Hello,

We sell toys through supermarkets and want a dancing light-up robot for children of three and up. A child switches it on and sets it on a hard, smooth floor. It drives about, swings both arms, flashes and plays a tune. When it meets a chair leg or a wall it must turn away by itself. We expect to sell 100,000 a year.

It should stand 220 mm tall to the top of the head, to match our other figures, and fit a display box with an inside floor of 160 by 160 mm. With its cells it should weigh no more than 450 g. It runs on three AA cells, so 4.5 V, and should draw about 1.8 W in play. We would like 0.15 to 0.25 m/s on the floor. The arms should swing 0.7 to 1.1 times a second, each through at least 25 degrees.

Children will twist the arms and hold the robot back while it runs. Neither may break it or make it hot, and it must dance again afterwards. It must not fall over on a 10 degree slope, however the arms were left. It has to pass EN 71-1 and EN 62115, and the cells may only be reached with a tool.

The price decides whether this goes ahead: 5.50 euros ex works, without cells.

The maker is a toy moulder with a hand assembly line. Their toolroom wants no more than two slides in any mould, and they have no equipment for welding plastics.

Please tell us what you would propose.

Kind regards,
Purchasing, toys

## Design

**What the floor and the child ask**

The robot weighs at most 450 g, so rolling takes little force. At 400 g and a generous drag of a tenth of the weight, it needs 0.4 N. The harder cases come from the child: an arm forced round, the robot held back, a push on the head. The price rules out anything that a simpler mechanism can do.

**Turning away without a sensor**

A bumper with a switch and a reversing circuit is the obvious way. But a fist can reach about 77 mm ahead of the shoulders and would often meet the wall first, where a bumper at the floor feels nothing. It also adds a switch and electronics.

I choose a bump-and-go cage instead. Two small drive wheels sit in a carrier that swivels freely round a vertical main shaft. The shaft's pinion drives a crown gear on their axle, and its reaction always tries to swing the cage. While the way is clear, the tyres roll and hold the cage. When the body is blocked, the torque rises and swings the cage until the robot can leave. A 35 mm disc closes the cage in a 36 mm well, and its rim stands up inside, so no fingernail gets behind it.

**One motor for wheels and arms**

A second motor for the arms, wound alike, would add at most 0.07 A. The draw would then go from 0.26 to 0.33 A, or 1.5 W, which the 1.8 W allow. But the motor costs money, so one 130-frame motor does both. It is wound for 5,500 rpm at the 0.26 mN m that play asks.

- Motor to main shaft: 24/8 × 36/10 = 10.8 to 1. At 70% efficiency this gives 0.26 × 10.8 × 0.7 = 2.0 mN m.
- On to the drive axle: 22/8, 29.7 to 1 in all. That is 185 rpm, and 0.19 m/s on 20 mm wheels.
- Main shaft to crankshaft: 36/10 × 22/8 = 9.9 to 1, so the arms swing 0.86 times a second.

Each arm's weight gives about 7 mN m at the shoulder (30 g, 24 mm out). The cranks have 4.7 mm throw, 18 mm below the shoulders, so an arm asks at most 7 × 4.7/13.3 = 2.5 mN m of the crankshaft. Both together take at most 0.5 mN m from the main shaft. The remaining 1.5 mN m gives 4.1 mN m at the drive axle before that stage's losses, or the 0.4 N needed at the floor.

The winding follows from that load. Against 0.4 N the motor gives (0.4 × 10/2.75 + 0.5)/(10.8 × 0.7) = 0.26 mN m. A winding for 0.8 mN m at 5,500 rpm, with a stall torque of 2.4 mN m, would then run at 5,500 × (2.4 − 0.26)/(2.4 − 0.8) = 7,350 rpm. That means 0.26 m/s and 1.15 swings a second, both too fast. About 1.3 times the turns bring it down to 5,500 rpm.

This costs reserve: the stall torque falls to 2.4/1.3 = 1.85 mN m. At a third of that, 0.62 mN m, the floor gets (0.62 × 10.8 × 0.7 − 0.5) × 2.75/10 = 1.15 N, where the faster winding would give 1.5 N. The motor can give it only briefly, because it then draws more than its fuse holds.

A 2 mm steel shaft carries the motion up through the waist, inside a square column of the base. The column also holds the torso: two screws clamp its lugs. A 20 N push on the head, 119 mm above the column's root, bends it with 2,380 N mm. Over a section modulus of about 360 mm³ that is 7 MPa, which ABS bears easily.

**Arms that give way**

A rigid arm would pass a child's force straight into small plastic teeth. A plain friction joint protects them but loses its setting as it wears. I put a click clutch in each shoulder: eight V teeth, 1 mm high, pressed together by a spring of 20 to 26 N. At 7.8 mm mean radius and a friction of 0.2 it lets go at 95 to 125 mN m. The arm's 7 mN m never moves it. Climbing a tooth takes about 110 mN m × 0.34 rad = 37 mJ, and a bump at full speed brings about ½ × 0.45 × 0.2² = 9 mJ, so the arm drops back into its notch.

**Keeping it on its feet**

Cells in the torso would leave the base slimmer. But 69 g raised by 105 mm lifts the whole robot's centre of mass by 18 mm, and moves it forward too. So the three cells lie across the tail, 15.5 mm above the floor and behind the cage, where they balance raised arms. The tail rides on two 18 mm wheels.

The large side wheels only steady the robot. If they carried its weight, the drive wheels would lose grip, so their axles can rise 0.6 mm in their seats. Lamps on the drum shine through the hollow wheels, which avoids slip rings.

**What the moulds and the price ask of the shapes**

At this volume every plastic piece is injection moulded. Shells are ABS, mostly about 1.5 mm thick, and 1.9 mm on the face and torso, where the relief is cut in. They split where each half leaves its mould straight. The waist column's lug holes, the tail axle's holes and the neck's key need slides, never more than two in a mould. Without welding, screws hold the shells, and lenses and visor are cemented. Small lenses are clear-moulding SAN; the exposed hub lenses are tougher PC.

Gears are module 0.5, and each mesh pairs nylon with acetal, which wear little on each other. All but one are pressed on; on the round shafts, blind bores or a collar set their places without gauges. The price decides the steel: round shafts are cut from wire, with heads and collars upset instead of turned. The crankshaft and drive axle are plain 2 mm hexagon bar, which keys their gears and sets the cranks opposite each other.

**Current, fuses and wires**

The plus lead passes a fuse that holds 0.75 A, then a slide switch. The motor has its own fuse, which holds 0.1 A and trips at 0.2 A. The faster winding would take 0.21 A at 0.8 mN m and 0.57 A stalled, so 0.09 A in play; with 1.3 times the turns it is 0.09/1.3 = 0.07 A. Sound board and lamps run beside it and take 0.19 A, which makes 0.26 A in all. Six wires pass the waist in one loom, which plugs into the sound board. Below, four go to a plug on the tail lamp board and two to the speaker; none crosses a moving joint.

**Laying it together**

Head and base are closed and tested on their own. The torso's front then lies on its face in a nest. Lenses, sound board, crankshaft, head, clutches and the base's column are laid in, and the back is screwed on. Arms follow with one screw each. The side wheels are pressed on their axles at the bench, because the rib behind the axle's head would not bear the press. For service, one captive screw opens the battery door, and screws open head, torso and base.

**Check against the brief**

- Height 220 mm: met at the head. A fist posed straight up stands about 4 mm higher.
- 160 by 160 mm: met, at 143 mm wide and at most 155 mm deep, with one arm straight ahead and the other straight back.
- 450 g: met on paper. I specify 350 g, but the pieces add up nearer to 400 g; to be weighed.
- Three AA cells: met. 1.8 W: 0.26 A × 4.5 V = 1.2 W stays below it by calculation; to be tested.
- Speed 0.19 m/s, arms 0.86 swings a second through 30 degrees: met by calculation with fresh cells; both fall as the cells tire. At 1.2 V a cell the motor makes 6,400 × 3.6/4.5 − 900 = 4,220 rpm, so 0.149 m/s and 0.66 swings, below the 0.15 and 0.7 asked. About 1.2 times the turns instead of 1.3 would hold both; the buyer must say how far the cells may run down. The more turns, the less torque is left in reserve.
- Flashing and tune: boards and speaker have their places, but lamps and circuits aren't in the model yet and must be designed.
- Turning away: to be tested. It depends on the tyres' grip, and the disc clears the floor by only 2 mm, so carpet will stop it.
- Twisted arms: the clutch limits the load on the gears, but still lets 125 × 4.7/13.3 = 44 mN m through to the crankshaft, about 8 N on crown teeth 1 mm wide. Their strength, and the pinion's, must be worked out. An arm turns about 310 degrees, then meets the side wheel. Abuse there is to be tested.
- Held back: to be tested. With 1.3 times the turns, the motor stalls at only 0.57/1.3² = 0.34 A. A fuse that trips at 0.5 A might let that pass, so the motor's own trips at 0.2 A. On tired cells the fuse may not trip, so the motor's heat must be measured. It holds only 0.1 A; the test must also show that it holds in play, and that it resets after a trip so that the robot dances again.
- 10 degree slope: I estimate 14 degrees in any pose; the centre of mass with the arms at their worst must still be worked out to confirm it; to be tested.
- EN 71-1 and EN 62115: to be tested. Cells behind a screw: met.
- Two slides, no welding: met.
- 5.50 euros: not costed; pieces, moulds and assembly must be priced before any tool is cut. One motor, no sensor, headed wire and plain bar serve it.

design.py (build123d, millimetres) builds the pieces and their assembly, and ends with product, the parts list, where each made piece names the folder of its shop programs. Its other words: bodies: what moves as one, the first standing still; joins: how the copies of a body hold; joints: a tree, each at 0 in the pose drawn; holds_by: the pair that keeps a setting, or hand, or load; stops: copies that meet at the end of a range; loops: pins that close a linkage; couples: gears, screws, belts and cables; followers: pushed along until they touch; rolls: how it runs on the floor; springs: their two ends; cables: drawn only; order: each copy with the way it comes from, and how far; show: about six seconds of the product at work; set: formed after fitting; along: threaded on before the wire is fixed; pushed: stays until it is moved on; yearly: how many are made in a year; spec: the ratings, loads, sizes and flows of such a product; turn: leaves its place by turning; drives: what moves each axis; tools: tool points with their payload. Part 1 of 3:

FILE: design.py
"""Dancing light-up toy robot: one motor drives a bump-and-go cage under the drum and swings both arms."""

import math
from functools import cache

from build123d import *


# Shells stand in the product's frame: z up from the floor, the face toward -y, the origin under the side wheels' axis.
# An outline is a list of corners (u, v) or (u, v, radius); "half" outlines give the +x side of a symmetric one.

# ---- Moulding
WALL = 1.5
SHELL, ARM_WALL, WHEEL_WALL, LENS_WALL = 1.9, 1.6, 1.35, 1.2  # face and torso, which carry relief; forearms; treads; hub lenses
SHOULDER_SEAM, SHOULDER_WALL = 1.8, 1.3  # thicker where the halves step into each other
DRAFT = 1.0
RIB_DRAFT, BOSS_DRAFT = 0.5, 0.7
PLAY = 0.15  # a side, between a piece and its seat
CEMENT, LEAD_IN = 0.05, 0.4
LINE_W, LINE_DEPTH = 0.7, 0.4  # panel lines
LIP_H, LIP_PLAY = 1.0, 0.1  # stepped seams
FLANGE_W, FLANGE_T = 1.2, 1.2  # behind lenses and visor

# ---- Screws for plastics, 2.6 x 8, 2.6 x 10 and 2.2 x 6.5
SCREW_D, SCREW_L, TORSO_SCREW_L, PILOT_D, CLEAR_D, BOSS_D = 2.6, 8, 10, 2.1, 2.9, 5.5
HEAD_BORE_D, TOWER_D, SPIGOT = 5.6, 8.2, 1.0
SMALL_SCREW_D, SMALL_SCREW_L, SMALL_PILOT_D, SMALL_CLEAR_D, SMALL_BOSS_D, SMALL_TOWER_D = 2.2, 6.5, 1.7, 2.4, 4.6, 7
DOWEL_D, DOWEL_L = 2.0, 3.0  # moulded pins

# ---- Head; rows are (z, half width, depth in front, depth behind, fullness)
HEIGHT = 220
HEAD_ROWS = ((158, 12.5, 11, 11, 2.2), (162.5, 19.3, 14.6, 15, 2.2), (168, 25, 17.3, 18, 2.2), (175, 29.5, 20, 21.5, 2.2),
             (182, 31.7, 21.6, 23, 2.2), (188.5, 32.4, 22.2, 23.5, 2.2), (195, 31.5, 21.6, 23, 2.2), (201, 29, 20, 21, 2.2),
             (206, 25.3, 17.5, 18.5, 2.2), (210.5, 19.5, 13.5, 14, 2.2), (213.3, 12, 8.3, 8.7, 2.1), (214.4, 4.5, 3, 3.2, 2))
HEAD_FLOOR = 161
VISOR_HALF = [(0, 192), (7.8, 192.2, 2), (11.7, 195.8, 1), (23.2, 192, 1.5), (22.8, 183.5, 12), (17.5, 175.5, 3), (9, 175.3, 3), (5, 177.6, 3), (0, 177.7)]
VISOR_SINK = 0.6
FACE_HALF = [(0, 197), (9.3, 197.1, 1), (14.6, 201, 1), (23, 198, 14), (29, 192.5, 4), (29, 181, 14), (24, 173.5), (22.3, 166.3), (28, 166),
             (28, 155), (0, 155)]
FACE_SINK = 0.7
RIM_HALF = [(0, 195.8), (9, 195.9, 1), (13.5, 199.5, 1), (26.3, 194.3, 3), (26, 182, 14), (19.5, 172.3, 4), (8.5, 171.8, 4), (4, 173.6, 4), (0, 173.7)]
RIM_PROUD, RIM_BEVEL = 0.3, 0.7
MOUTH_HALF = [(0, 169.3), (8.5, 169.4, 0.4), (6.8, 165.2, 0.8), (0, 165.1)]
HELMET_LINE = [(14.8, 199), (15.4, 206), (15.4, 216)]
CREST_HALF = [(0, HEIGHT), (4.6, HEIGHT, 0.8), (8.2, 211.5), (8.2, 204), (0, 204)]
CREST_SIDE = [(0, HEIGHT + 1), (-7, 219.9, 10), (-15.3, 216.8, 2), (-17, 203), (0, 203)]  # (y, z)
CREST_PLAN_HALF = [(0, -19), (3.3, -19), (10, -8.8), (10, 8), (0, 8)]  # facets on its front corners
CREST_SLOT_HALF = [(0, 214), (1.9, 214, 0.8), (1.9, 207), (0, 207)]
CREST_SLOT_Y = 13.6
EAR_Z, EAR_D, EAR_TIP_D, EAR_FOOT, EAR_KNEE, EAR_TIP = 189, 17, 10.5, 25.9, 30.5, 35
EAR_FLUTES = 8
EAR_LUG_W, EAR_LUG_H, EAR_LUG_T = 5, 21, 1.3
HEAD_SCREWS = [(-11, 203), (11, 203)]
HEAD_DOWELS = [(-16, 169.5), (16, 169.5)]

# ---- Neck and collar
NECK_D, NECK_KEY_D, NECK_FLANGE_Y, NECK_BORE_D = 23, 17, 8.8, 11
COLLAR_SIDE = [(-26, 139), (-5, 157.5, 20), (11.5, 156.5, 12), (22.5, 139)]  # (y, z)
COLLAR_EAR_X, COLLAR_EAR_Y, COLLAR_EAR_Z = 21.5, 3.5, 153.9

# ---- Torso
TORSO_ROWS = ((88, 18.3, 21, 20.5, 2.3), (96, 21.6, 25, 21.5, 2.3), (103, 24.6, 27.2, 22.5, 2.4), (112, 29, 29.5, 23.5, 2.6),
              (123, 34, 32.3, 24.5, 2.8), (131, 36.3, 33, 25, 2.8), (139, 37.2, 28, 23.5, 2.9), (147, 37, 21.8, 19.8, 3),
              (154, 36, 15.3, 14.3, 3), (159, 34.2, 9.8, 9.3, 3), (162, 30.5, 5, 4.8, 3), (162.8, 27, 2, 2, 3))
HEM_HALF = [(0, 96), (7.8, 96, 1), (12.5, 91.5, 1), (15, 91.5, 3), (24, 96.7), (45, 110), (45, 170), (0, 170)]
SCOOP_HALF = [(0, 141), (9, 141, 10), (17, 145.5, 10), (18.3, 158, 6), (23, 166), (23, 172), (0, 172)]
SCOOP_BEVEL_W, RELIEF = 3, 0.5
WAIST_R, WAIST_Z = 18.7, 89.5
SADDLE_R, SADDLE_Z = 22, 103.3
CHEST_LENS_D, CHEST_LENS_Z, CHEST_LENS_Y, CHEST_LENS_R, CHEST_LENS_TILT = 24, 114.6, -31.6, 45, 13
DISH_D, RAYS, RAY_D = 30, 16, 32
GRID_PITCH, GRID_W, GRID_DEPTH = 2.4, 0.7, 0.3
SIDE_LENS = [(22.8, 144.3, 1), (29.4, 139.7, 2), (30.2, 128, 20), (26, 118.2, 2), (22.3, 118.4, 1.5), (20.3, 125.5, 10), (14.6, 132, 1.5)]
SIDE_LENS_AT, LENS_PROUD = (23, 131.5), 0.8
CHEST_LINES = [[(14, 114.3), (21.5, 114.1), (25, 110.3), (30, 108.3)], [(9.5, 104.6), (18.5, 104.6), (27, 103)],
               [(13.4, 120.6), (21, 125.2)], [(27.3, 141), (27.3, 153), (27.9, 154), (27.9, 157), (26.6, 158.5), (26.6, 165)]]
GILL_X, GILL_Z, GILL_PITCH, GILL_RUN, GILL_W = 30.6, 144.2, 3.2, 1.0, 1.1
CHEST_SCREWS, CHEST_SEAT_Y = [(-11.5, 135.8), (11.5, 135.8)], -12  # where the back's towers meet the front's bosses
WAIST_SCREW_X, WAIST_SCREW_Z, WAIST_BOSS_D, NOSE_D = 12, 101, 6.4, 5  # they clamp the lugs of the base's column
WAIST_SCREWS = [(s * WAIST_SCREW_X, WAIST_SCREW_Z) for s in (-1, 1)]
SOCKET_X, SOCKET_D, SOCKET_FOOT_X, SOCKET_FOOT_D = 39.8, 18, 33, 24
RIB_T, SHELF_Z, BULKHEAD_Z, PRONG_X, PRONG_Y, SIDE_LENS_END_X = 1.3, 89, 114, 11, -4, 31
BOARD_Y, BOARD_T = -15, 1.2
BOARD_HALF = [(0, 105.5), (17, 105.5, 2), (21, 108, 2), (21.5, 116), (25.5, 128), (25.5, 135, 2), (16, 135, 2), (14.5, 124, 2), (0, 124)]
BOARD_SCREWS = [(-17, 111), (17, 111)]
WAIST_PLUG_AT, WAIST_POLES, TAIL_POLES = (-14.5, 118), 6, 4

# ---- Arms
SHOULDER_Z, ARM_X = 146.5, 53.5
SHOULDER_R, SHOULDER_END_R, SHOULDER_HALF_L, SHOULDER_EDGE = 17.2, 16.2, 13, 6
CAP_D, CAP_SINK = 13, 1.0
UPPER_ARM_D, UPPER_ARM_L, UPPER_ARM_LEAN, ELBOW_BEND_R = 17.5, 36, 15, 10
FOREARM = [(0, 13.2), (12.8, 13.2, 11.5), (18.7, -19.5, 30), (13.2, -32.7, 3), (0, -33.5)]  # (r, y) from the elbow
BAND_Y, BAND_W, BAND_T, BAND_PAD_D, BAND_JOINT_X = -18.5, 3.2, 1.1, 9.5, 4
BAND_X, PAD_LIP_W, PAD_LIP_H = 17.3, 1.5, 0.5
ELBOW_DISC_D, ELBOW_DISC_AT, ELBOW_DISC_X = 11, (-1.5, 2), 15.6
WRIST_Y = -33.3
PALM_ROWS = ((0, 9.4, 10, 10, 2.1), (3, 10.3, 11.6, 11.6, 2.3), (8, 10.8, 12.8, 12.8, 2.6), (13, 10, 12.6, 12.6, 2.7), (16.5, 7.5, 11, 11, 2.7),
             (18, 2.5, 8, 8, 2.5))
FINGERS = [(7.6, -47.2, 8.6), (2.2, -47.8, 9), (-3.2, -47.4, 8.7), (-8.4, -46.6, 7.6)]  # (z, y, radius of the curl)
FINGER_T, THUMB_D, THUMB = 6.2, 7.6, [(-39.5, 10), (-46.5, 13.2)]  # (y, z)
FIST_DOWEL = (-44, 0)
JOURNAL_D, FLANGE_D, FLANGE_L, PEG_W, PEG_R, PEG_END_X, PEG_SEAT_X, CORE_TOP = 14, 18.4, 2, 11, 3.3, 62.5, 48, 10
LEVER_X, LEVER_T, LEVER_L, LEVER_W, LEVER_HUB_D, LEVER_TUBE_D, LEVER_TUBE_X = 24, 2.5, 26.5, 7.6, 22, 10, 15.8
# Each arm clicks round on its lever in steps of 45 degrees, against a spring of 20 to 26 N. It takes 95 to 125 mN m and 37 mJ
# to climb a tooth; a bump at full speed brings 9 mJ, and the arm drops back into its notch
CLICKS, CLICK_H, CLICK_TIP, CLICK_IN_R, CLICK_OUT_R, CLICK_GAP = 8, 1.0, 3, 6.5, 9.1, 0.03  # the tip in degrees
CLUTCH_X, CLUTCH_POST_D, CLUTCH_BORE_D, CLUTCH_LIFT = LEVER_X + LEVER_T + CLICK_H + CLICK_GAP, 4.5, 6.8, 1.1
CLUTCH_SPRING_D, CLUTCH_WIRE, CLUTCH_FITTED, CLUTCH_FREE = 6.4, 0.8, 7.5, 11
WASHER_D, WASHER_BORE, WASHER_T = 6, 2.7, 0.5  # ISO 7089 M2.5
CRANK_Z, CRANK_THROW, CRANK_PIN_D, CRANK_DISC_D, CRANK_BEARING_X, CRANK_SHOULDER_D = 128.5, 4.7, 3, 14, 10, 5.4
SWING = math.degrees(math.atan(CRANK_THROW / (SHOULDER_Z - CRANK_Z)))

# ---- Base
AXLE_Z, DRUM_R, DRUM_HALF_L, DRUM_EDGE = 41, 34, 40.4, 2
SKIRT_ROWS = ((56, 32.5, 27.5), (76, 30, 22), (88, 25.5, 17.8), (94, 21.5, 15))  # (z, half width, half depth)
SKIRT_V_HALF = [(0, 69.7), (9, 69.7, 1), (18.6, 78.7, 30), (30, 93), (30, 100), (0, 100)]  # (x, z); below it the skirt stands out in two steps
SKIRT_STEP_W, SKIRT_STEP, SKIRT_RIM = 1.9, 0.5, 0.8
APRON_HALF = [(0, -33.35), (15, -33.3, 40), (23, -32.4, 7), (33, -21), (35, 3), (0, 3)]
APRON_X, APRON_BEVEL, APRON_TAPER = 29.3, 2, 5.7  # its sides are cones about an axis above the drum's
CHASSIS_LINE = [(45, -28.2), (16.5, -27.8), (12.5, -26), (10.5, -25.6)]
APRON_STEP_HALF = [(0, -29.2), (8.3, -29.2), (13.5, -33.8), (0, -33.8)]
APRON_PROUD = 1.2
COLUMN_W, COLUMN_TOP, COLUMN_BEARING_L, GUARD_Z = 14.8, 120.2, 3.5, 52  # carries the torso and guards the dance shaft
LUG_X, LUG_T, LUG_TOP = 15.7, 3, 108  # as they are at the screws
WIRE_WAY_X, WIRE_WAY_Y, WIRE_WAY_W = 3.8, -11.4, 4.4
TAIL_X, TAIL_END, TAIL_CORNER, TAIL_ROOF_R, TAIL_ROOF_AT, TAIL_EDGE = 39, 62.5, 6, 47.5, (18, 27), 3
TAIL_LENS = [(21, 45.5, 1), (27, 44.5, 3), (32.5, 45.5, 1), (32, 56.5, 1.5), (20, 56.8, 1)]
TAIL_LENS_LINE = [(19, 48.4), (34, 48.4)]
TAIL_LINE = [(26.4, 28), (26.4, 37.5), (21.3, 41), (21.3, 44.8)]
TAIL_PANEL_HALF = [(0, 47), (10.5, 47, 1.5), (13.5, 58.5), (0, 58.5)]
TAIL_GILL_X, TAIL_GILL_Y, TAIL_GILL_PITCH, TAIL_GILL_W = 30.5, 31, 4, 1.5
SPEAKER_Y, SPEAKER_Z, SPEAKER_D, SPEAKER_T = 33, 60, 29, 2.5
SLOT_LENGTHS, SLOT_PITCH, SLOT_W = (23, 23, 21), 6.3, 2.2
FLOOR_Z, FLOOR_FRONT, DECK_Z, TOWER_TOP = 6, -8, 24.5, 56
BASE_SCREWS = [(-27, -21), (27, -21), (-22.5, 38.5), (22.5, 38.5)]
WELL_D, WELL_BOTTOM = 36, 4
TRUNNION_ROOT_D, TRUNNION_D, TRUNNION_END = 11.5, 7, 50
STUB_D, STUB_HEAD_D, STUB_HEAD_T, STUB_START, STUB_END = 2.5, 4.6, 1.2, 23.1, 58.3
STUB_FLOAT, WHEEL_GAP = 0.6, 0.9  # the side wheels can rise, so that the weight stays on the drive wheels
STUB_SEAT_L, STUB_HOOK_X, STUB_RIB_Z, BRACKET_Y, BRACKET_Z, BRACKET_TOP = 2.3, 14.4, 62, 4.2, 36.5, 42.6
STUB_LIFT = BRACKET_TOP + STUB_HEAD_D / 2 + LEAD_IN - AXLE_Z  # on its way in, a stub axle's head passes over its bracket
BASE_AJAR = STUB_LIFT + STUB_HEAD_D / 2 + LEAD_IN  # and under the upper base
HUB_LAMP_Y, HUB_LAMP_X, HUB_LAMP_W, HUB_LAMP_H = -16, 37.4, 18, 16
TAIL_LAMP_Y, TAIL_LAMP_Z, TAIL_LAMP_L, TAIL_LAMP_W, TAIL_LAMP_SCREW_X = 50, 36, 62, 9, 14
SWITCH_AT, SWITCH_Z, SWITCH_L, SWITCH_W, SWITCH_H = (26.1, 3.2), 9.5, 12.7, 6.7, 6.4  # SS12D10
SWITCH_PIN_PITCH, SWITCH_PIN_H, KNOB_W, KNOB_L, SWITCH_TRAVEL, SWITCH_SCREW_X = 4.7, 5, 3.9, 5, 2.2, 8.6
SWITCH_SCREWS = [(SWITCH_AT[0] + s * SWITCH_SCREW_X, SWITCH_AT[1]) for s in (-1, 1)]

# ---- Battery bay for three AA cells (IEC R6: 14.5 x 50.5 at most)
CELL_D, CELL_L, CELL_PITCH, CELL_Y, CELL_Z = 14.3, 50.3, 15, 31, 15.5
BAY_X, BAY_HALF_W, BAY_OUT_X, DOOR_X = 27.3, 22.8, 31, 29.8
DIVIDER_X, DIVIDER_Z, DIVIDER_T = 19, 18, 1.1  # ribs that keep the cells in line
CONTACT_X, CONTACT_T, CONTACT_W, CONTACT_FOOT = 28.2, 0.3, 10, 9.8
TAG_W, TAG_L, TAG_LIFT, TAG_HOLE_D, TAG_HOLE_AT = 3.6, 4.1, 0.05, 1.5, 2.4  # beyond the bend
DIMPLE_D, DIMPLE_H = 3.2, 0.5  # meets the shortest plus pole, stays clear of a reversed cell, and centres a spring
SPRING_D, SPRING_WIRE, SPRING_FREE = 5.5, 0.5, 10
SPRING_FITTED = 2 * CONTACT_X - DIMPLE_H - CELL_L
DOOR_SCREW_X, DOOR_LUG_X, DOOR_LUG_W, DOOR_TAB_W, DOOR_TAB_L = 33.6, 36.6, 14, 6, 2.2
RETAINER_D, RETAINER_T = 5, 0.5  # keeps the screw in the door
CELL_YS = [CELL_Y + k * CELL_PITCH for k in (-1, 0, 1)]
DOOR_TAB_YS = [CELL_Y + k * CELL_PITCH / 2 for k in (-1, 1)]
CONTACTS = [(1, CELL_YS[0], CONTACT_W), (-1, CELL_YS[2], CONTACT_W),  # (side, y, width): two terminals, two bridges
            (-1, DOOR_TAB_YS[0], CONTACT_W + CELL_PITCH), (1, DOOR_TAB_YS[1], CONTACT_W + CELL_PITCH)]

# ---- Wheels; profiles are (r, x)
WHEEL_R, WHEEL_SEAM_X, WHEEL_SIDE_X, WHEEL_RIM_X, WHEEL_WEB_X, HUB_LENS_R, HUB_LENS_X = 41, 48, 58.4, 62.2, 59.8, 26.6, 66
WHEEL_WINDOWS, WHEEL_WINDOW_D, WHEEL_WINDOW_AT = 5, 15, 15.5
TAIL_WHEEL_D, TAIL_WHEEL_W, TAIL_WHEEL_X, TAIL_AXLE_Y = 18, 6, 38.85, 57.5
DRIVE_WHEEL_D, TYRE_X, TYRE_W, TYRE_T, BEAD_W, BEAD_H = 20, 1.4, 4, 2, 1.4, 0.9

# ---- Gear train, module 0.5
MODULE, PRESSURE_ANGLE, PINION_SHIFT, BACKLASH = 0.5, 20, 0.35, 0.06
PINION_TEETH, CROWN_TEETH, STEP_TEETH, WHEEL_TEETH, AXLE_CROWN_TEETH = 8, 24, 10, 36, 22
PINION_L, PINION_START, WHEEL_T, WEB_T, BORE_FLOOR = 5, 3, 2.5, 1.1, 1  # shafts bottom in blind bores, which sets each gear's place
CROWN_ROOT, CROWN_TIP, CROWN_FACE = 2.75, 1.67, 1.0  # root and tip from the pinion's axis
SHAFT_D, PRESSED_D, RUNNING_D, GEAR_HUB_D, GEAR_NECK_D, GEAR_PLAY, THRUST_GAP = 2, 1.95, 2.1, 4.2, 6.4, 0.12, 0.04
HEX_AF, HEX_GRIP = 2, 0.03  # crankshaft and drive axle
CROWN_CHEEK_X, CROWN_HUB_X = 4.5, 6.1  # each axle crown runs between two cheeks; wheels and cranks are pressed up to its hub
WHEEL_GRIP, TYRE_STRETCH = 0.03, 1.0  # on the diameter; the wheels' ABS bears less strain than the gears
TYRE_FREE_D = DRIVE_WHEEL_D - TYRE_STRETCH  # the tyres are drawn unstretched; on their wheels they reach the floor
CAGE_Y = -MODULE * (WHEEL_TEETH + STEP_TEETH) / 2 - 0.15
SOCKET_TOP, BUSH_TOP, MAIN_WHEEL_Z, DANCE_WHEEL_Z = 34.6, 37.3, 37.4, 41.1
GEAR_TOP = DANCE_WHEEL_Z + WHEEL_T
CROWN_GEAR_Z, CROWN_WEB_Z, CROWN_PINION_Z, CROWN_GEAR_TOP, DANCE_FOOT = 25.8, 29.2, 36.9, 40.8, 22.8
SHAFT_COLLAR_D, SHAFT_COLLAR_T, TOP_JOURNAL_L = 3.2, 1, 4
MAIN_BEARING_D, DANCE_BEARING_D, CAGE_BEARING_D, TOP_BEARING_D = 3.3, 6.1, 5.12, 5.7
JOURNAL_PLAY, TOP_JOURNAL_PLAY = 0.15, 0.2  # on the diameter; nylon swells in room air, and a hub grows on its shaft
MAIN_SPIGOT_D, DANCE_JOURNAL_D = MAIN_BEARING_D - JOURNAL_PLAY, DANCE_BEARING_D - JOURNAL_PLAY
SLEEVE_D, TOP_JOURNAL_D = CAGE_BEARING_D - JOURNAL_PLAY, TOP_BEARING_D - TOP_JOURNAL_PLAY
MOTOR_Z = CROWN_WEB_Z + WEB_T + CROWN_ROOT
MOTOR_Y = 14.5
MOTOR_D, MOTOR_FLATS, MOTOR_L, MOTOR_SHAFT_L = 20.1, 15.1, 25, 10  # 130 frame
MOTOR_NOSE_D, MOTOR_NOSE_L, MOTOR_TAIL_D, MOTOR_TAIL_L, MOTOR_BLOCK_W, MOTOR_BLOCK_H, MOTOR_BLOCK_L = 6.15, 1.7, 10, 2.3, 8.5, 1.4, 4.5
COVER_X, COVER_FRONT, COVER_STEP_Y, COVER_BACK, COVER_TOP, COVER_LOW, COVER_EAR_Z, COVER_WALL = 13, -23.5, 12, 44.3, 46.5, 42.7, 32, 1.2
COVER_SCREWS = [(-17.5, 15), (17.5, 15)]
CARRIER_Y, CARRIER_WALL, CARRIER_ROOF, THRUST_D = 8.2, 1.3, 18.2, 8
DISC_D, DISC_Z, DISC_T, DISC_RIM_Z, CAGE_SCREW_Y, CAGE_SEAT_Z, CAGE_BOSS_TOP = 35, 2, 1.3, 5.5, 10.8, 9.2, 16.5
DRIVE_AXLE_Z = DRIVE_WHEEL_D / 2
MAIN_RATIO = CROWN_TEETH / PINION_TEETH * WHEEL_TEETH / STEP_TEETH  # 10.8; on to the drive axle 29.7, for 0.2 m/s
DANCE_RATIO = WHEEL_TEETH / STEP_TEETH * AXLE_CROWN_TEETH / PINION_TEETH  # 9.9 from main shaft to crank: the arms swing about once a second

FAR = 300  # beyond every piece
SUB, INTERSECT = Mode.SUBTRACT, Mode.INTERSECT


# ======== Features that many pieces share


def spot(axis, u, v, w):
    """The point w along an axis and (u, v) across it: (y, z) for "x", (x, z) for "y", (x, y) for "z"."""
    return Vector(*{"x": (w, u, v), "y": (u, w, v), "z": (u, v, w)}[axis])


def flipped(points):
    return [(-p[0], *p[1:]) for p in points]


def whole(half):
    """A symmetric outline from its +x half."""
    return [p for p in half if p[0]] + [p for p in flipped(half[::-1]) if p[0]]


def rectangle(u0, u1, v0, v1, radius=0):
    return [(u0, v0, radius), (u1, v0, radius), (u1, v1, radius), (u0, v1, radius)]


def corners(points):
    """Each corner of an outline, with its radius and the ways toward its two neighbours."""
    for before, p, after in zip([points[-1], *points], points, [*points[1:], points[0]]):
        here = Vector(p[0], p[1])
        yield here, p[2] if len(p) > 2 else 0, (Vector(before[0], before[1]) - here).normalized(), (Vector(after[0], after[1]) - here).normalized()


def widened(points, by):
    """The outline moved outward; its radii follow."""
    turn = math.copysign(1, sum(a[0] * b[1] - b[0] * a[1] for a, b in zip(points, [*points[1:], points[0]])))
    moved = []
    for here, radius, back, on in corners(points):
        first, second = Vector(-back.Y, back.X) * turn, Vector(on.Y, -on.X) * turn
        p = here + (first + second) * (by / (1 + first.dot(second)))
        moved.append((p.X, p.Y, max(radius + by * math.copysign(1, on.cross(back).Z * turn), 0.2) if radius else 0))
    return moved


def loop(points, place):
    """The closed wire of an outline; place(u, v) puts it in space."""
    ends, edges = [], []
    for here, radius, back, on in corners(points):
        if radius:
            half = math.radians(back.get_angle(on)) / 2
            arc = [here + back * (radius / math.tan(half)), here + (back + on).normalized() * (radius / math.sin(half) - radius),
                   here + on * (radius / math.tan(half))]
        ends.append([place(p.X, p.Y) for p in (arc if radius else [here])])
    for this, following in zip(ends, [*ends[1:], ends[0]]):
        edges += [Edge.make_three_point_arc(*this)] if len(this) == 3 else []
        edges += [Edge.make_line(this[-1], following[0])] if (this[-1] - following[0]).length > 1e-6 else []
    return Wire(edges)


def prism(axis, points, start, end, draft=0):
    """An outline at start, extruded to end; it narrows by the draft."""
    foot = loop(points, lambda u, v: spot(axis, u, v, start))
    if not draft:
        return Solid.extrude(Face(foot), spot(axis, 0, 0, end - start))
    top = widened(points, -abs(end - start) * math.tan(math.radians(draft)))
    return Solid.make_loft([foot, loop(top, lambda u, v: spot(axis, u, v, end))], ruled=True)


def slab(axis, start, end):
    return prism(axis, rectangle(-FAR, FAR, -FAR, FAR), start, end)


def turned(axis, profile, at=(0, 0)):
    """A profile of (r, along) revolved about an axis through at."""
    face = Face(loop(profile, lambda r, w: spot(axis, at[0] + 0.8 * r, at[1] + 0.6 * r, w)))
    return Solid.revolve(face, 360, Axis(spot(axis, *at, 0), spot(axis, 0, 0, 1)))


def post(axis, at, d, start, end, draft=0):
    """A round boss or hole of diameter d at start; it narrows by the draft."""
    return turned(axis, [(0, start), (d / 2, start), (d / 2 - abs(end - start) * math.tan(math.radians(draft)), end), (0, end)], at)


def ball(centre, radius, pole=(0.6, 0.1, 0.8)):
    return Solid.make_sphere(radius, Plane(centre, z_dir=pole))


def stripe(line, width):
    """The outline of a groove along a line of points."""
    ways = [(Vector(*b) - Vector(*a)).normalized() for a, b in zip(line, line[1:])]
    sides = [Vector(-(a + b).Y, (a + b).X) * (width / 2 / (1 + a.dot(b))) for a, b in zip([ways[0], *ways], [*ways, ways[-1]])]
    return [(p[0] + s.X, p[1] + s.Y) for p, s in zip(line, sides)] + [(p[0] - s.X, p[1] - s.Y) for p, s in zip(line[::-1], sides[::-1])]


def around(count):
    return [2 * math.pi * k / count for k in range(count)]


def joined(*solids):
    return solids[0].fuse(*solids[1:]) if len(solids) > 1 else solids[0]


def square(width, radius=0):
    return rectangle(-width / 2, width / 2, -width / 2, width / 2, radius)


def hexagon(across, turn=0):
    """Two of its flats face along u, until it is turned."""
    r = across / math.sqrt(3)
    return [(r * math.sin(t + math.radians(turn)), r * math.cos(t + math.radians(turn))) for t in around(6)]


def tower(axis, at, seat, way, length):
    """A hollow screw tower from its seat, the face that the other half's boss meets, out along way: its body and its holes."""
    body = post(axis, at, TOWER_D, seat - way * SPIGOT, seat + way * length, -RIB_DRAFT)
    holes = [post(axis, at, BOSS_D + 2 * PLAY, seat, seat - way * 2 * SPIGOT), post(axis, at, CLEAR_D, seat - way, seat + way * 2 * WALL),
             post(axis, at, HEAD_BORE_D, seat + way * WALL, seat + way * length, -RIB_DRAFT)]
    return body, holes


@cache
def skin(rows, side, grow=0.0):
    """A smooth body about z through rows, grown all round; side -1 takes the front's depths and 1 the back's."""
    line = [(z, a, front if side < 0 else back, n) for z, a, front, back, n in rows]
    middle, high, wide, deep = (line[0][0] + line[-1][0]) / 2, (line[-1][0] - line[0][0]) / 2, max(r[1] for r in line), max(r[2] for r in line)
    for _ in range(3):  # round the corners between the rows
        line = [line[0], *[tuple(p + (q - p) * t for p, q in zip(a, b)) for a, b in zip(line, line[1:]) for t in (0.25, 0.75)], line[-1]]
    steps = [math.dist(a[:3], b[:3]) for a, b in zip(line, line[1:])]
    sections, count = [], 15
    for k in range(count):
        s, i = k * sum(steps) / (count - 1), 0
        while i < len(steps) - 1 and s > steps[i]:
            s, i = s - steps[i], i + 1
        z, a, b, n = (p + (q - p) * s / steps[i] for p, q in zip(line[i], line[i + 1]))
        points = []
        for j in range(24):
            u, v = math.sin(j * math.pi / 12), math.cos(j * math.pi / 12)
            r = (abs(u) ** n + abs(v) ** n) ** (-1 / n)
            points.append(Vector(a * r * u * (1 + grow / wide), -side * b * r * v * (1 + grow / deep), middle + (z - middle) * (1 + grow / high)))
        sections.append(Wire([Edge.make_spline(points, periodic=True, parameters=list(range(25)))]))
    return Solid.make_loft(sections)


def beyond_seam(axis, side, body, zone, wall):
    """What is cut from a closed shell to leave its half on one side; in the zone, side -1 keeps a lip and side 1 has its rebate."""
    if side < 0:
        return slab(axis, 0, FAR) - (body(-(wall + LIP_PLAY) / 2) & prism(axis, zone, -1, LIP_H))
    return slab(axis, -FAR, 0) + (body(-(wall - LIP_PLAY) / 2) & prism(axis, widened(zone, 2 * LIP_PLAY), -1, LIP_H + LIP_PLAY))


def insert(body, axis, window, span, wall, proud):
    """A lens or panel that fills a window of a shell from inside, within a span along the axis: its plug and flange, and the room behind them."""
    plug = body(proud) & prism(axis, widened(window, -LIP_PLAY), *span, BOSS_DRAFT)
    flange = body(-wall - CEMENT) & prism(axis, widened(window, FLANGE_W + 0.1), *span, BOSS_DRAFT)
    return plug, flange, body(-wall - FLANGE_T)


# ======== Head

HEAD_LIP_ZONE = whole([(40, 200.5), (40, 219), (22, 219), (13.5, 202)])  # the lips end square to the shell


def head_skin(side):
    return lambda grow: skin(HEAD_ROWS, side, grow)


@cache
def head_body(side, grow):
    """Helmet and crest, on the flat floor that the neck passes through."""
    flank = [(-side * y, *rest) for y, *rest in CREST_SIDE[1:-1]]
    profile = widened([(-side * 5, HEIGHT + 2), *flank, (-side * 5, CREST_SIDE[-1][1])], grow)
    if grow <= -WALL:  # the room stops short of the slot
        profile = [(side * min(side * y, CREST_SLOT_Y - WALL), z, 0) for y, z, _ in profile]
    crest = prism("y", widened(whole(CREST_HALF), grow), 0, side * 25, 2) & prism("x", profile, -20, 20)
    if side < 0:
        crest &= prism("z", widened(whole(CREST_PLAN_HALF), grow), HEAD_FLOOR, HEIGHT + 5)
    floor = prism("y", rectangle(-50, 50, HEAD_FLOOR - grow, HEIGHT + 10), 0, side * 40, DRAFT)
    return (skin(HEAD_ROWS, side, grow) & (floor + prism("y", rectangle(-50, 50, HEAD_FLOOR - grow, HEIGHT + 10), 0, -side * 3))) + crest


def neck_key(grow=0):
    return widened([(NECK_KEY_D / 2 * math.cos(t), NECK_KEY_D / 2 * math.sin(t)) for t in around(6)], grow)


def make_head_half(side):
    surface, out, wall = head_skin(side), side * 40, SHELL if side < 0 else WALL
    with BuildPart() as head:
        add(head_body(side, 0))
        # Panel lines over the helmet, and the slot in the crest
        line = HELMET_LINE if side < 0 else [(HELMET_LINE[1][0], 172), HELMET_LINE[-1]]
        add(Compound([prism("y", stripe(p, LINE_W), -side * 2, out) for p in (line, flipped(line))]) - surface(-LINE_DEPTH), mode=SUB)
        if side < 0:
            add(prism("y", whole(CREST_SLOT_HALF), -CREST_SLOT_Y, out) - surface(0.1), mode=SUB)
            # Sunken face with a raised rim round the visor
            add(prism("y", whole(FACE_HALF), 2, out) - surface(-FACE_SINK), mode=SUB)
            add((prism("y", whole(RIM_HALF), -5, out) - prism("y", widened(whole(VISOR_HALF), RIM_BEVEL), 0, out)) & surface(RIM_PROUD))
        add(head_body(side, -wall), mode=SUB)
        add(beyond_seam("y", side, surface, HEAD_LIP_ZONE, SHELL), mode=SUB)
        # Seats of the neck and the ears
        add(prism("z", neck_key(LIP_PLAY), HEAD_FLOOR - 2, HEAD_FLOOR + SHELL + 1), mode=SUB)
        add([post("x", (0, EAR_Z), EAR_D + 2 * PLAY, s * (EAR_FOOT - 0.1), s * 40) for s in (-1, 1)], mode=SUB)
        inside = surface(-wall + 0.3)
        if side < 0:
            add([prism("y", whole(half), -6, out) for half in (VISOR_HALF, MOUTH_HALF)], mode=SUB)
            add(Compound([post("y", at, BOSS_D, 0, out, -BOSS_DRAFT)
                          for at in HEAD_SCREWS] + [post("y", at, SMALL_BOSS_D, 0, out, -BOSS_DRAFT) for at in HEAD_DOWELS]) & inside)
            add([post("y", at, PILOT_D + 0.1, 0.1, -12, BOSS_DRAFT)
                 for at in HEAD_SCREWS] + [post("y", at, DOWEL_D + PLAY, 1, -7, BOSS_DRAFT) for at in HEAD_DOWELS], mode=SUB)
        else:
            towers = [tower("y", at, 0, 1, 40) for at in HEAD_SCREWS]
            stops = [prism("y", rectangle(s * (EAR_FOOT - 0.1), s * (EAR_FOOT - 1.3), EAR_Z - 7, EAR_Z + 7), 0, out, -BOSS_DRAFT) for s in (-1, 1)]
            add(Compound([t[0] for t in towers] + stops + [post("y", at, SMALL_BOSS_D - 1, 0, out, -BOSS_DRAFT) for at in HEAD_DOWELS]) & inside)
            add([post("y", at, DOWEL_D, 1, -DOWEL_L, DRAFT) for at in HEAD_DOWELS])
            add([hole for t in towers for hole in t[1]], mode=SUB)
    return head.part


def make_head_front():
    return make_head_half(-1)


def make_head_back():
    return make_head_half(1)


def make_face_insert(half, proud):
    plug, flange, room = insert(head_skin(-1), "y", whole(half), (-8, -26), SHELL, proud)
    with BuildPart() as panel:
        add([plug, flange])
        add(room, mode=SUB)
    return panel.part


def make_visor():
    return make_face_insert(VISOR_HALF, -VISOR_SINK)


def make_mouth():
    return make_face_insert(MOUTH_HALF, -FACE_SINK + 0.2)


def make_ear_cap():
    """About x, from its foot inside the head."""
    knee, tip = EAR_KNEE - EAR_FOOT, EAR_TIP - EAR_FOOT
    with BuildPart() as ear:
        add(turned("x", [(0, 0), (EAR_D / 2, 0), (EAR_D / 2 - 0.1, knee, 1), (EAR_TIP_D / 2, tip, 0.8), (0, tip)]))
        flutes = [prism("x", stripe([(r * math.cos(t), r * math.sin(t)) for r in (EAR_TIP_D / 2 - 0.5, EAR_D / 2 - 0.9)], LINE_W), knee, tip)
                  for t in around(EAR_FLUTES)]
        add(Compound(flutes) - turned("x", [(0, 0), (EAR_D / 2 - 0.5, 0), (EAR_D / 2 - 0.5, knee), (EAR_TIP_D / 2 - 0.4, tip), (0, tip)]), mode=SUB)
        # Two lugs catch behind the shells
        with BuildSketch(Plane.YZ):
            RectangleRounded(EAR_LUG_W, EAR_LUG_H, 1)
        extrude(amount=EAR_LUG_T)
        add(turned("x", [(0, 0), (EAR_D / 2 - WALL, 0), (EAR_D / 2 - WALL - 0.1, knee - 0.5), (EAR_TIP_D / 2 - 0.8, tip - WALL), (0, tip - WALL)]), mode=SUB)
    return ear.part


def scoop(side, grow=0):
    """The trough across the top of the torso, in which the collar lies."""
    return prism("y", widened(whole(SCOOP_HALF), grow), 0, side * 40, -0.7 * DRAFT)


def collar_roof(grow):
    return prism("x", widened([*COLLAR_SIDE, (COLLAR_SIDE[-1][0], 125), (COLLAR_SIDE[0][0], 125)], grow), -30, 30)


def make_neck():
    key_top = HEAD_FLOOR + SHELL + 0.3
    with BuildPart() as neck:
        add(collar_roof(0) & prism("y", widened(whole(SCOOP_HALF), -LIP_PLAY), -40, 40))
        add(post("z", (0, 0), NECK_D, HEAD_FLOOR - LIP_PLAY, 148, -DRAFT))
        add(collar_roof(-WALL), mode=SUB)
        # Ears that slide into the torso's halves
        add([prism("z", rectangle(s * 16, s * COLLAR_EAR_X, -COLLAR_EAR_Y, COLLAR_EAR_Y, 1), COLLAR_EAR_Z, COLLAR_EAR_Z + 2) for s in (-1, 1)])
        # Hexagonal key and flange for the head
        add(prism("z", neck_key(), HEAD_FLOOR - 1, key_top))
        add(prism("z", rectangle(-NECK_KEY_D / 2 - 1.3, NECK_KEY_D / 2 + 1.3, -NECK_FLANGE_Y, NECK_FLANGE_Y, 6), key_top, key_top + WALL))
        add(post("z", (0, 0), NECK_D - 2 * WALL, HEAD_FLOOR - LIP_PLAY - WALL, 140, -DRAFT), mode=SUB)
        add(post("z", (0, 0), NECK_BORE_D, 155, 170, DRAFT), mode=SUB)
    return neck.part


# ======== Torso

TORSO_LIP_ZONE = rectangle(-45, 45, 100, 132)


def torso_skin(side):
    return lambda grow: skin(TORSO_ROWS, side, grow)


def saddle(grow):
    """The seat between waist and skirt: a barrel along y, so that the torso's halves slide on."""
    return turned("y", [(0, -40), (SADDLE_R + grow - 0.7, -40), (SADDLE_R + grow, 0), (SADDLE_R + grow - 0.7, 40), (0, 40)], (0, SADDLE_Z))


@cache
def torso_body(side, grow):
    """Chest, waist ball and shoulder sockets, less the collar's trough."""
    hem = widened(whole(HEM_HALF if side < 0 else [(0, 0), *HEM_HALF[3:]]), grow)
    keep = prism("y", hem, 0, side * 40, DRAFT) + prism("y", hem, 0, -side * 3)
    chest = (skin(TORSO_ROWS, side, grow) & keep) - (scoop(side, -grow) + prism("y", widened(whole(SCOOP_HALF), -grow), 0, -side * 4))
    waist = ball((0, 0, WAIST_Z), WAIST_R + grow, (0, 0.1, 1))
    foot = SOCKET_FOOT_D / 2 + grow
    sockets = [turned("x", [(0, s * 29), (foot, s * 29), (foot, s * SOCKET_FOOT_X), (SOCKET_D / 2 + grow, s * (SOCKET_X + grow), 0 if grow else 0.8),
                            (0, s * (SOCKET_X + grow))], (0, SHOULDER_Z)) for s in (-1, 1)]
    return joined(chest, waist, *sockets)


def chest_relief(side):
    """Three sets of prisms: the shallow steps, the panel lines and the rays round the lens."""
    out = side * 40
    steps = [prism("y", widened(whole(SCOOP_HALF), SCOOP_BEVEL_W), -side * 2, out)]
    gills = [[(GILL_X - GILL_RUN, GILL_Z + k * GILL_PITCH - GILL_RUN), (GILL_X + GILL_RUN, GILL_Z + k * GILL_PITCH + GILL_RUN)] for k in range(3)]
    if side > 0:
        return steps, [prism("y", stripe(p, LINE_W), -2, out) for p in (CHEST_LINES[-1], flipped(CHEST_LINES[-1]))], []
    lines = [prism("y", stripe(p, width), 2, out) for group, width in ((CHEST_LINES, LINE_W), (gills, GILL_W)) for line in group for p in (line, flipped(line))]
    rays = [prism("y", stripe([(d / 2 * math.sin(t), CHEST_LENS_Z + d / 2 * math.cos(t)) for d in (CHEST_LENS_D - 1, RAY_D)], LINE_W + 0.1), -10, out)
            for t in around(RAYS)]
    return steps + [post("y", (0, CHEST_LENS_Z), DISH_D, -10, out)], lines, rays


def column_half(z):
    """Half the width of the base's column at a height."""
    return COLUMN_W / 2 + (COLUMN_TOP - z) * math.tan(math.radians(RIB_DRAFT))


def waist_shelf(side):
    """The floor of the waist ball, notched for the column, its lugs and, in front, the wires."""
    half, low, high = column_half(SHELF_Z) + LIP_PLAY, SHELF_Z - 1, SHELF_Z + 3
    notches = [prism("y", rectangle(-half, half, low, high), side * half, 0, -RIB_DRAFT)]
    notches += [prism("y", rectangle(-WIRE_WAY_X, WIRE_WAY_X, low, high), -20, 0, -RIB_DRAFT)] if side < 0 else []
    plate = prism("y", rectangle(-20, 20, SHELF_Z, SHELF_Z + RIB_T), side * (LUG_T / 2 + 2 * PLAY), side * 20, -RIB_DRAFT)
    return (plate - notches) & ball((0, 0, WAIST_Z), WAIST_R - 1) & saddle(-2 * LIP_PLAY)


def torso_ribs(side):
    """The bearing ribs of crankshaft and levers; the back alone has those that hold crown, levers and journals endwise."""
    def pair(x0, x1, z0, z1):
        return [prism("y", rectangle(s * x0, s * x1, z0, z1), 0, side * 40, -RIB_DRAFT) for s in (-1, 1)]

    foot, trough, top = CRANK_Z - 3.8, SCOOP_HALF[0][1] - WALL + 0.1, SHOULDER_Z + 16
    ribs = pair(CRANK_BEARING_X - RIB_T / 2, CRANK_BEARING_X + RIB_T / 2, foot, trough)
    ribs += [rib - scoop(side, 0.3) for rib in pair(LEVER_TUBE_X + 0.4, LEVER_TUBE_X + 2.1, trough, SHOULDER_Z + 4)]
    if side > 0:
        lever, flange = LEVER_X + LEVER_T + 0.3, CLUTCH_X + FLANGE_L + CLUTCH_LIFT + 0.1
        ribs += pair(CROWN_CHEEK_X, CROWN_CHEEK_X + RIB_T, foot, trough) + pair(LEVER_X - 0.3 - RIB_T, LEVER_X - 0.3, SHOULDER_Z - 8, top)
        ribs += pair(lever, lever + RIB_T, SHOULDER_Z - 11, top) + pair(flange, flange + 2, SHOULDER_Z - 10, top)
    return ribs


def torso_seats():
    """The bores that the seam halves, each as its diameter, its height and its two ends."""
    flange = CLUTCH_X + FLANGE_L + CLUTCH_LIFT - 1
    return [post("x", (0, z), d, s * start, s * end) for s in (-1, 1) for d, z, start, end in (
        (GEAR_HUB_D + GEAR_PLAY, CRANK_Z, 3, 13), (LEVER_TUBE_D + 2 * PLAY, SHOULDER_Z, LEVER_TUBE_X - 0.3, LEVER_X + 1),
        (FLANGE_D + 4 * PLAY, SHOULDER_Z, LEVER_X + 1, flange), (JOURNAL_D + 2 * PLAY, SHOULDER_Z, flange, SOCKET_X + 2))]


def waist_clamp(side):
    """Bosses and webs in front, towers with noses and a braced bulkhead behind: bodies and holes."""
    face, out = side * LUG_T / 2, side * 40
    webs = [prism("y", rectangle(x - RIB_T / 2, x + RIB_T / 2, SHELF_Z + 1, z if side < 0 else BULKHEAD_Z + 1), face + side * 2 * PLAY, out, -RIB_DRAFT)
            & saddle(-2 * PLAY) for x, z in WAIST_SCREWS]
    if side < 0:
        webs += [prism("y", rectangle(x, x * 2.2, z - RIB_T / 2, z + RIB_T / 2), face, out, -RIB_DRAFT) for x, z in WAIST_SCREWS]
        return (webs + [post("y", at, WAIST_BOSS_D, face, out, -RIB_DRAFT) for at in WAIST_SCREWS],
                [post("y", at, PILOT_D + 0.1, face + 0.1, face - 20, RIB_DRAFT) for at in WAIST_SCREWS])
    half, reach = column_half(BULKHEAD_Z) + THRUST_GAP, WAIST_SCREW_X + RIB_T / 2 + 1
    plan = whole([(half, half + LIP_PLAY), (half, PRONG_Y + 2), (half + 0.7, PRONG_Y), (PRONG_X, PRONG_Y), (reach, face), (reach + 8, 30)])
    bulkhead = prism("y", rectangle(-30, 30, BULKHEAD_Z, BULKHEAD_Z + RIB_T), PRONG_Y, out, -RIB_DRAFT) & prism("z", plan, BULKHEAD_Z - 1, BULKHEAD_Z + 3)
    towers = [body for at in WAIST_SCREWS for body in (post("y", at, TOWER_D, face, out, -RIB_DRAFT), post("y", at, NOSE_D, face, 0.2 - face, DRAFT))]
    return (webs + towers + [bulkhead],
            [hole for at in WAIST_SCREWS for hole in (post("y", at, CLEAR_D, -face, 3 * face), post("y", at, HEAD_BORE_D, face + WALL, out, -RIB_DRAFT))])


def make_torso_half(side):
    surface, out = torso_skin(side), side * 40
    steps, lines, rays = chest_relief(side)
    ribs, holes = waist_clamp(side)
    with BuildPart() as torso:
        add(torso_body(side, 0))
        add(Compound(steps) - surface(-RELIEF), mode=SUB)
        add(Compound(lines) - surface(-LINE_DEPTH), mode=SUB)
        if rays:
            add(Compound(rays) - surface(-RELIEF - LINE_DEPTH), mode=SUB)
        add(torso_body(side, -SHELL), mode=SUB)
        add(beyond_seam("y", side, surface, TORSO_LIP_ZONE, SHELL), mode=SUB)
        add(slab("z", 0, WAIST_Z + 3.5) - saddle(-LIP_PLAY), mode=SUB)
        add(waist_shelf(side))
        # Ribs, screw bosses and windows
        ribs += torso_ribs(side)
        if side < 0:
            ribs += [post("y", at, BOSS_D, CHEST_SEAT_Y, out, -BOSS_DRAFT) for at in CHEST_SCREWS]
            ribs += [post("y", at, SMALL_BOSS_D, BOARD_Y - BOARD_T, out, -BOSS_DRAFT) for at in BOARD_SCREWS]
            holes += [post("y", at, PILOT_D + 0.1, CHEST_SEAT_Y + 0.1, -25, BOSS_DRAFT) for at in CHEST_SCREWS]
            holes += [post("y", at, SMALL_PILOT_D + 0.1, BOARD_Y, BOARD_Y - 8.5, BOSS_DRAFT) for at in BOARD_SCREWS]
            holes += [post("y", (0, CHEST_LENS_Z), CHEST_LENS_D, -20, out), *[prism("y", p, -13, out) for p in (SIDE_LENS, flipped(SIDE_LENS))]]
            # Room for the back's towers
            holes += [post("y", at, TOWER_D + 2 * PLAY, CHEST_SEAT_Y - SPIGOT - LIP_PLAY, 1, -BOSS_DRAFT) - post("y", at, BOSS_D + 0.05, CHEST_SEAT_Y, -20)
                      for at in CHEST_SCREWS]
        else:
            towers = [tower("y", at, CHEST_SEAT_Y, 1, 45) for at in CHEST_SCREWS]
            ribs, holes = ribs + [t[0] for t in towers], holes + [hole for t in towers for hole in t[1]]
        add(joined(*ribs) & torso_room(side))
        add(holes, mode=SUB)
        add(torso_seats(), mode=SUB)
        # Slots for the collar's ears
        add(prism("y", rectangle(-COLLAR_EAR_X - PLAY, COLLAR_EAR_X + PLAY, COLLAR_EAR_Z - PLAY, COLLAR_EAR_Z + 2 + PLAY),
                  side * (COLLAR_EAR_Y + LIP_PLAY), -side, -RIB_DRAFT), mode=SUB)
    return torso.part


def torso_room(side):
    """Where ribs and bosses may stand: the inside, and a little of the wall."""
    return torso_body(side, -SHELL + 0.3) + prism("y", rectangle(-17, 17, WAIST_SCREW_Z - 3, SCOOP_HALF[0][1] - 0.5), 0, -side * 14)


def make_torso_front():
    return make_torso_half(-1)


def make_torso_back():
    return make_torso_half(1)


def chest_dome(grow):
    tilt = math.radians(CHEST_LENS_TILT)
    return ball((0, CHEST_LENS_Y + CHEST_LENS_R * math.cos(tilt), CHEST_LENS_Z + CHEST_LENS_R * math.sin(tilt)), CHEST_LENS_R + grow, (0, 0, 1))


def lens_grid(at, count):
    """Crossed bars along y, count each way about a point of the chest, that cut a lens into prisms to scatter the light."""
    with BuildSketch(Plane((at[0], -18, at[1]), x_dir=(1, 0, 0), z_dir=(0, -1, 0)), mode=Mode.PRIVATE) as grid:
        with GridLocations(GRID_PITCH, 0, count, 1):
            Rectangle(GRID_W, (count + 1) * GRID_PITCH)
        with GridLocations(0, GRID_PITCH, 1, count):
            Rectangle((count + 1) * GRID_PITCH, GRID_W)
    return extrude(grid.sketch, amount=20, mode=Mode.PRIVATE)

def make_chest_lens():
    surface, at, bore = torso_skin(-1), (0, CHEST_LENS_Z), CHEST_LENS_D - 2 * PLAY - 2 * FLANGE_T
    with BuildPart() as lens:
        add(post("y", at, CHEST_LENS_D - 2 * PLAY, -20, -40) & chest_dome(0))
        add(post("y", at, CHEST_LENS_D + 2 * FLANGE_W, -20, -40) & surface(-SHELL - CEMENT))
        add(surface(-SHELL - FLANGE_T), mode=SUB)
        add(post("y", at, bore, -15, -40) & chest_dome(-WALL), mode=SUB)
        add((lens_grid(at, 9) & post("y", at, bore - 0.6, -15, -40)) - chest_dome(-GRID_DEPTH), mode=SUB)
    return lens.part


def make_left_chest_lens():
    surface = torso_skin(-1)
    plug, flange, room = insert(surface, "y", SIDE_LENS, (-16.3, -34), SHELL, LENS_PROUD - 0.4)
    with BuildPart() as lens:
        add([plug, flange])
        add(surface(LENS_PROUD) & prism("y", widened(SIDE_LENS, -1.1), -17, -34, BOSS_DRAFT))
        add((lens_grid(SIDE_LENS_AT, 10) & prism("y", widened(SIDE_LENS, -1.9), -17, -40)) - surface(LENS_PROUD - GRID_DEPTH), mode=SUB)
        add(room, mode=SUB)
        add(surface(-RELIEF - LINE_DEPTH) & prism("y", widened(SIDE_LENS, -1.5), -15, -34, BOSS_DRAFT), mode=SUB)
        add(slab("x", SIDE_LENS_END_X, FAR), mode=SUB)
    return lens.part


def mirrored(piece):
    with BuildPart() as other:
        add(mirror(piece, Plane.YZ, mode=Mode.PRIVATE))
    return other.part


def make_right_chest_lens():
    return mirrored(make_left_chest_lens())


# ======== Arms: the robot's left arm, +x outward. Shoulder pieces lie about the shoulder's axis, the others about the elbow.


def shoulder_body(grow, side):
    end = side * (SHOULDER_HALF_L + grow)
    return turned("x", [(0, 0), (SHOULDER_R + grow, 0), (SHOULDER_END_R + grow, end, SHOULDER_EDGE + grow), (0, end)])


def shoulder_room(side):
    end = side * (SHOULDER_HALF_L - WALL)
    return turned("x", [(0, 0), (SHOULDER_R - SHOULDER_SEAM, 0), (SHOULDER_END_R - SHOULDER_WALL + 0.1, end, SHOULDER_EDGE - SHOULDER_WALL), (0, end)])


def make_shoulder_inner():
    with BuildPart() as shoulder:
        add(shoulder_body(0, -1))
        add(shoulder_room(-1), mode=SUB)
        add(post("x", (0, 0), 2 * SHOULDER_R - SHOULDER_SEAM - 3 * LIP_PLAY, 0, LIP_H) - post("x", (0, 0), 2 * (SHOULDER_R - SHOULDER_SEAM), -1, 2))
        # It passes the journal's peg and bears on its shoulder
        add(post("x", (0, 0), JOURNAL_D - 1, -SHOULDER_HALF_L, 0), mode=SUB)
        add(post("z", (0, 0), UPPER_ARM_D + 2 * PLAY, 0, -30), mode=SUB)
    return shoulder.part


def make_shoulder_outer():
    with BuildPart() as shoulder:
        add(shoulder_body(0, 1))
        add(shoulder_room(1), mode=SUB)
        add(post("x", (0, 0), 2 * SHOULDER_R - SHOULDER_SEAM - LIP_PLAY, 0, LIP_H + LIP_PLAY), mode=SUB)
        # Seat of the cap
        add(post("x", (0, 0), CAP_D + 2.4, SHOULDER_HALF_L - CAP_SINK - WALL, SHOULDER_HALF_L - 1))
        add(post("x", (0, 0), CAP_D + 2 * PLAY, SHOULDER_HALF_L - CAP_SINK, 20), mode=SUB)
        add(post("x", (0, 0), TOWER_D + 0.4, 0, 20), mode=SUB)
        add(post("z", (0, 0), UPPER_ARM_D + 2 * PLAY, 0, -30), mode=SUB)
    return shoulder.part


def screw_cup(at, seat, mouth):
    """A deep cup along x whose floor, at seat, takes a screw: its body and its holes."""
    way = math.copysign(1, mouth - seat)
    return post("x", at, TOWER_D - 0.4, seat, mouth, -RIB_DRAFT), [post("x", at, HEAD_BORE_D - 0.2, seat + way * WALL, mouth + way * 5, -RIB_DRAFT), post("x", at, CLEAR_D, seat - way, seat + way * 3)]


def make_shoulder_cap():
    under = SHOULDER_HALF_L - CAP_SINK
    cup, holes = screw_cup((0, 0), PEG_SEAT_X - ARM_X, under)
    with BuildPart() as cap:
        add(turned("x", [(0, under), (CAP_D / 2, under), (CAP_D / 2, under + WALL, 0.6), (0, under + WALL + 0.2)]))
        add(cup)
        add(holes, mode=SUB)
    return cap.part


CLUTCH_FLOOR = CLUTCH_X + CLUTCH_FITTED - ARM_X


def click_teeth(root_x, way, turn):
    """A ring of V teeth on a face of the clutch; their flanks are radial."""
    def section(half, x):
        turns = [(r, math.radians(s * half)) for r, s in ((5, -1), (11, -1), (11, 1), (5, 1))]
        return loop([(r * math.cos(t), r * math.sin(t)) for r, t in turns], lambda u, v: Vector(x, u, v))

    tip_x = root_x + way * CLICK_H
    tooth = Solid.make_loft([section(180 / CLICKS - CLICK_TIP / 3, root_x), section(CLICK_TIP / 2, tip_x)], ruled=True)
    ring = turned("x", [(CLICK_IN_R, root_x), (CLICK_OUT_R, root_x), (CLICK_OUT_R - 0.05, tip_x), (CLICK_IN_R + 0.05, tip_x)])
    return [(tooth & ring).rotate(Axis.X, turn + math.degrees(t)) for t in around(CLICKS)]


def make_shoulder_journal():
    """Toothed flange, journal and hollow square peg in one; inside, a post for the clutch's spring and a boss for the arm's screw."""
    ring, face, seat, end = CLUTCH_X - ARM_X, -SHOULDER_HALF_L, PEG_SEAT_X - ARM_X, PEG_END_X - ARM_X
    bore, floor, cup = LEVER_TUBE_D / 2 + PLAY, CLUTCH_FLOOR + 1.8, TOWER_D / 2 - 0.2 + LIP_PLAY
    with BuildPart() as journal:
        add(turned("x", [(0, ring), (CLUTCH_POST_D / 2 - 0.1, ring), (CLUTCH_POST_D / 2, floor), (bore - 0.08, floor), (bore, ring + 0.3), (bore + 0.3, ring),
                         (FLANGE_D / 2, ring), (FLANGE_D / 2 - 0.05, ring + FLANGE_L), (JOURNAL_D / 2, ring + FLANGE_L), (JOURNAL_D / 2 - 0.1, face), (0, face)]))
        add(click_teeth(ring, -1, 180 / CLICKS))
        add(prism("x", square(PEG_W, PEG_R), face, end, RIB_DRAFT))
        add(turned("x", [(0, seat), (BOSS_D / 2 - 0.15, seat), (BOSS_D / 2 - 0.05, face - 0.5), (cup - 0.07, face - 0.5), (cup, seat), (cup + 0.13, end), (0, end)]),
            mode=SUB)
        add([post("x", (0, 0), PILOT_D, face - 1, 0), post("x", (0, 0), SMALL_PILOT_D + 0.1, ring, floor - 1, BOSS_DRAFT)], mode=SUB)
    return journal.part


def make_lever():
    """A slotted arm for the crank's pin, on a toothed hub; its tube holds the clutch's spring and turns in the torso and in the journal."""
    plate, start, end, slot = LEVER_X - ARM_X, LEVER_TUBE_X - ARM_X, CLUTCH_FLOOR + 1.3, CRANK_PIN_D + 0.2
    with BuildPart() as lever:
        add(post("x", (0, 0), LEVER_HUB_D, plate, plate + LEVER_T))
        chamfer(lever.edges().filter_by(GeomType.CIRCLE), LEAD_IN)
        with BuildSketch(Plane.YZ.offset(plate)):
            with Locations((0, -LEVER_L / 2)):
                SlotOverall(LEVER_L, LEVER_W, rotation=90)
            with Locations((0, CRANK_Z - SHOULDER_Z)):
                SlotOverall(2 * CRANK_THROW + slot + 1.2, slot, rotation=90, mode=SUB)
        extrude(amount=LEVER_T)
        add(click_teeth(plate + LEVER_T, 1, 0))
        add([post("x", (0, 0), LEVER_TUBE_D, plate, start, RIB_DRAFT), post("x", (0, 0), LEVER_TUBE_D, plate + LEVER_T, end, RIB_DRAFT)])
        add([post("x", (0, 0), CLUTCH_BORE_D, CLUTCH_FLOOR, start, -RIB_DRAFT), post("x", (0, 0), CLUTCH_POST_D + 2 * PLAY, plate, 0)], mode=SUB)
    return lever.part


def make_spring(d, wire, length):
    with BuildPart() as spring:
        with BuildSketch():
            Circle(d / 2)
            Circle(d / 2 - wire, mode=SUB)
        extrude(amount=length)
    return spring.part


def make_clutch_spring():
    return make_spring(CLUTCH_SPRING_D, CLUTCH_WIRE, CLUTCH_FITTED)


UP_THE_ARM = Vector(0, math.sin(math.radians(UPPER_ARM_LEAN)), math.cos(math.radians(UPPER_ARM_LEAN)))
SHOULDER_AT = (UP_THE_ARM.Y * UPPER_ARM_L, UP_THE_ARM.Z * UPPER_ARM_L)
FOREARM_LIP_ZONE = rectangle(-13, 20, -25, -2)


def forearm_body(grow):
    return turned("y", [(0, p[1], 0) if not q[0] else p for p, q in zip(widened(FOREARM, grow), FOREARM)])


def band_zone(grow):
    """The band round the forearm, with a pad on each side."""
    ring = turned("y", [(10, BAND_Y - BAND_W / 2 - grow + 0.5), (25, BAND_Y - BAND_W / 2 - grow - 0.4), (25, BAND_Y + BAND_W / 2 + grow + 0.4),
                        (10, BAND_Y + BAND_W / 2 + grow - 0.5)])
    return joined(ring, *[post("x", (BAND_Y, 0), BAND_PAD_D + 2 * grow, s * 10, s * 24) for s in (-1, 1)])


def forearm_openings():
    """Where the upper arm and the wrist pass."""
    d = UPPER_ARM_D + 2 * PLAY
    return [post("z", (0, 0), d, 0, 22).rotate(Axis.X, -UPPER_ARM_LEAN), post("y", (0, 0), d, -25, -36)]
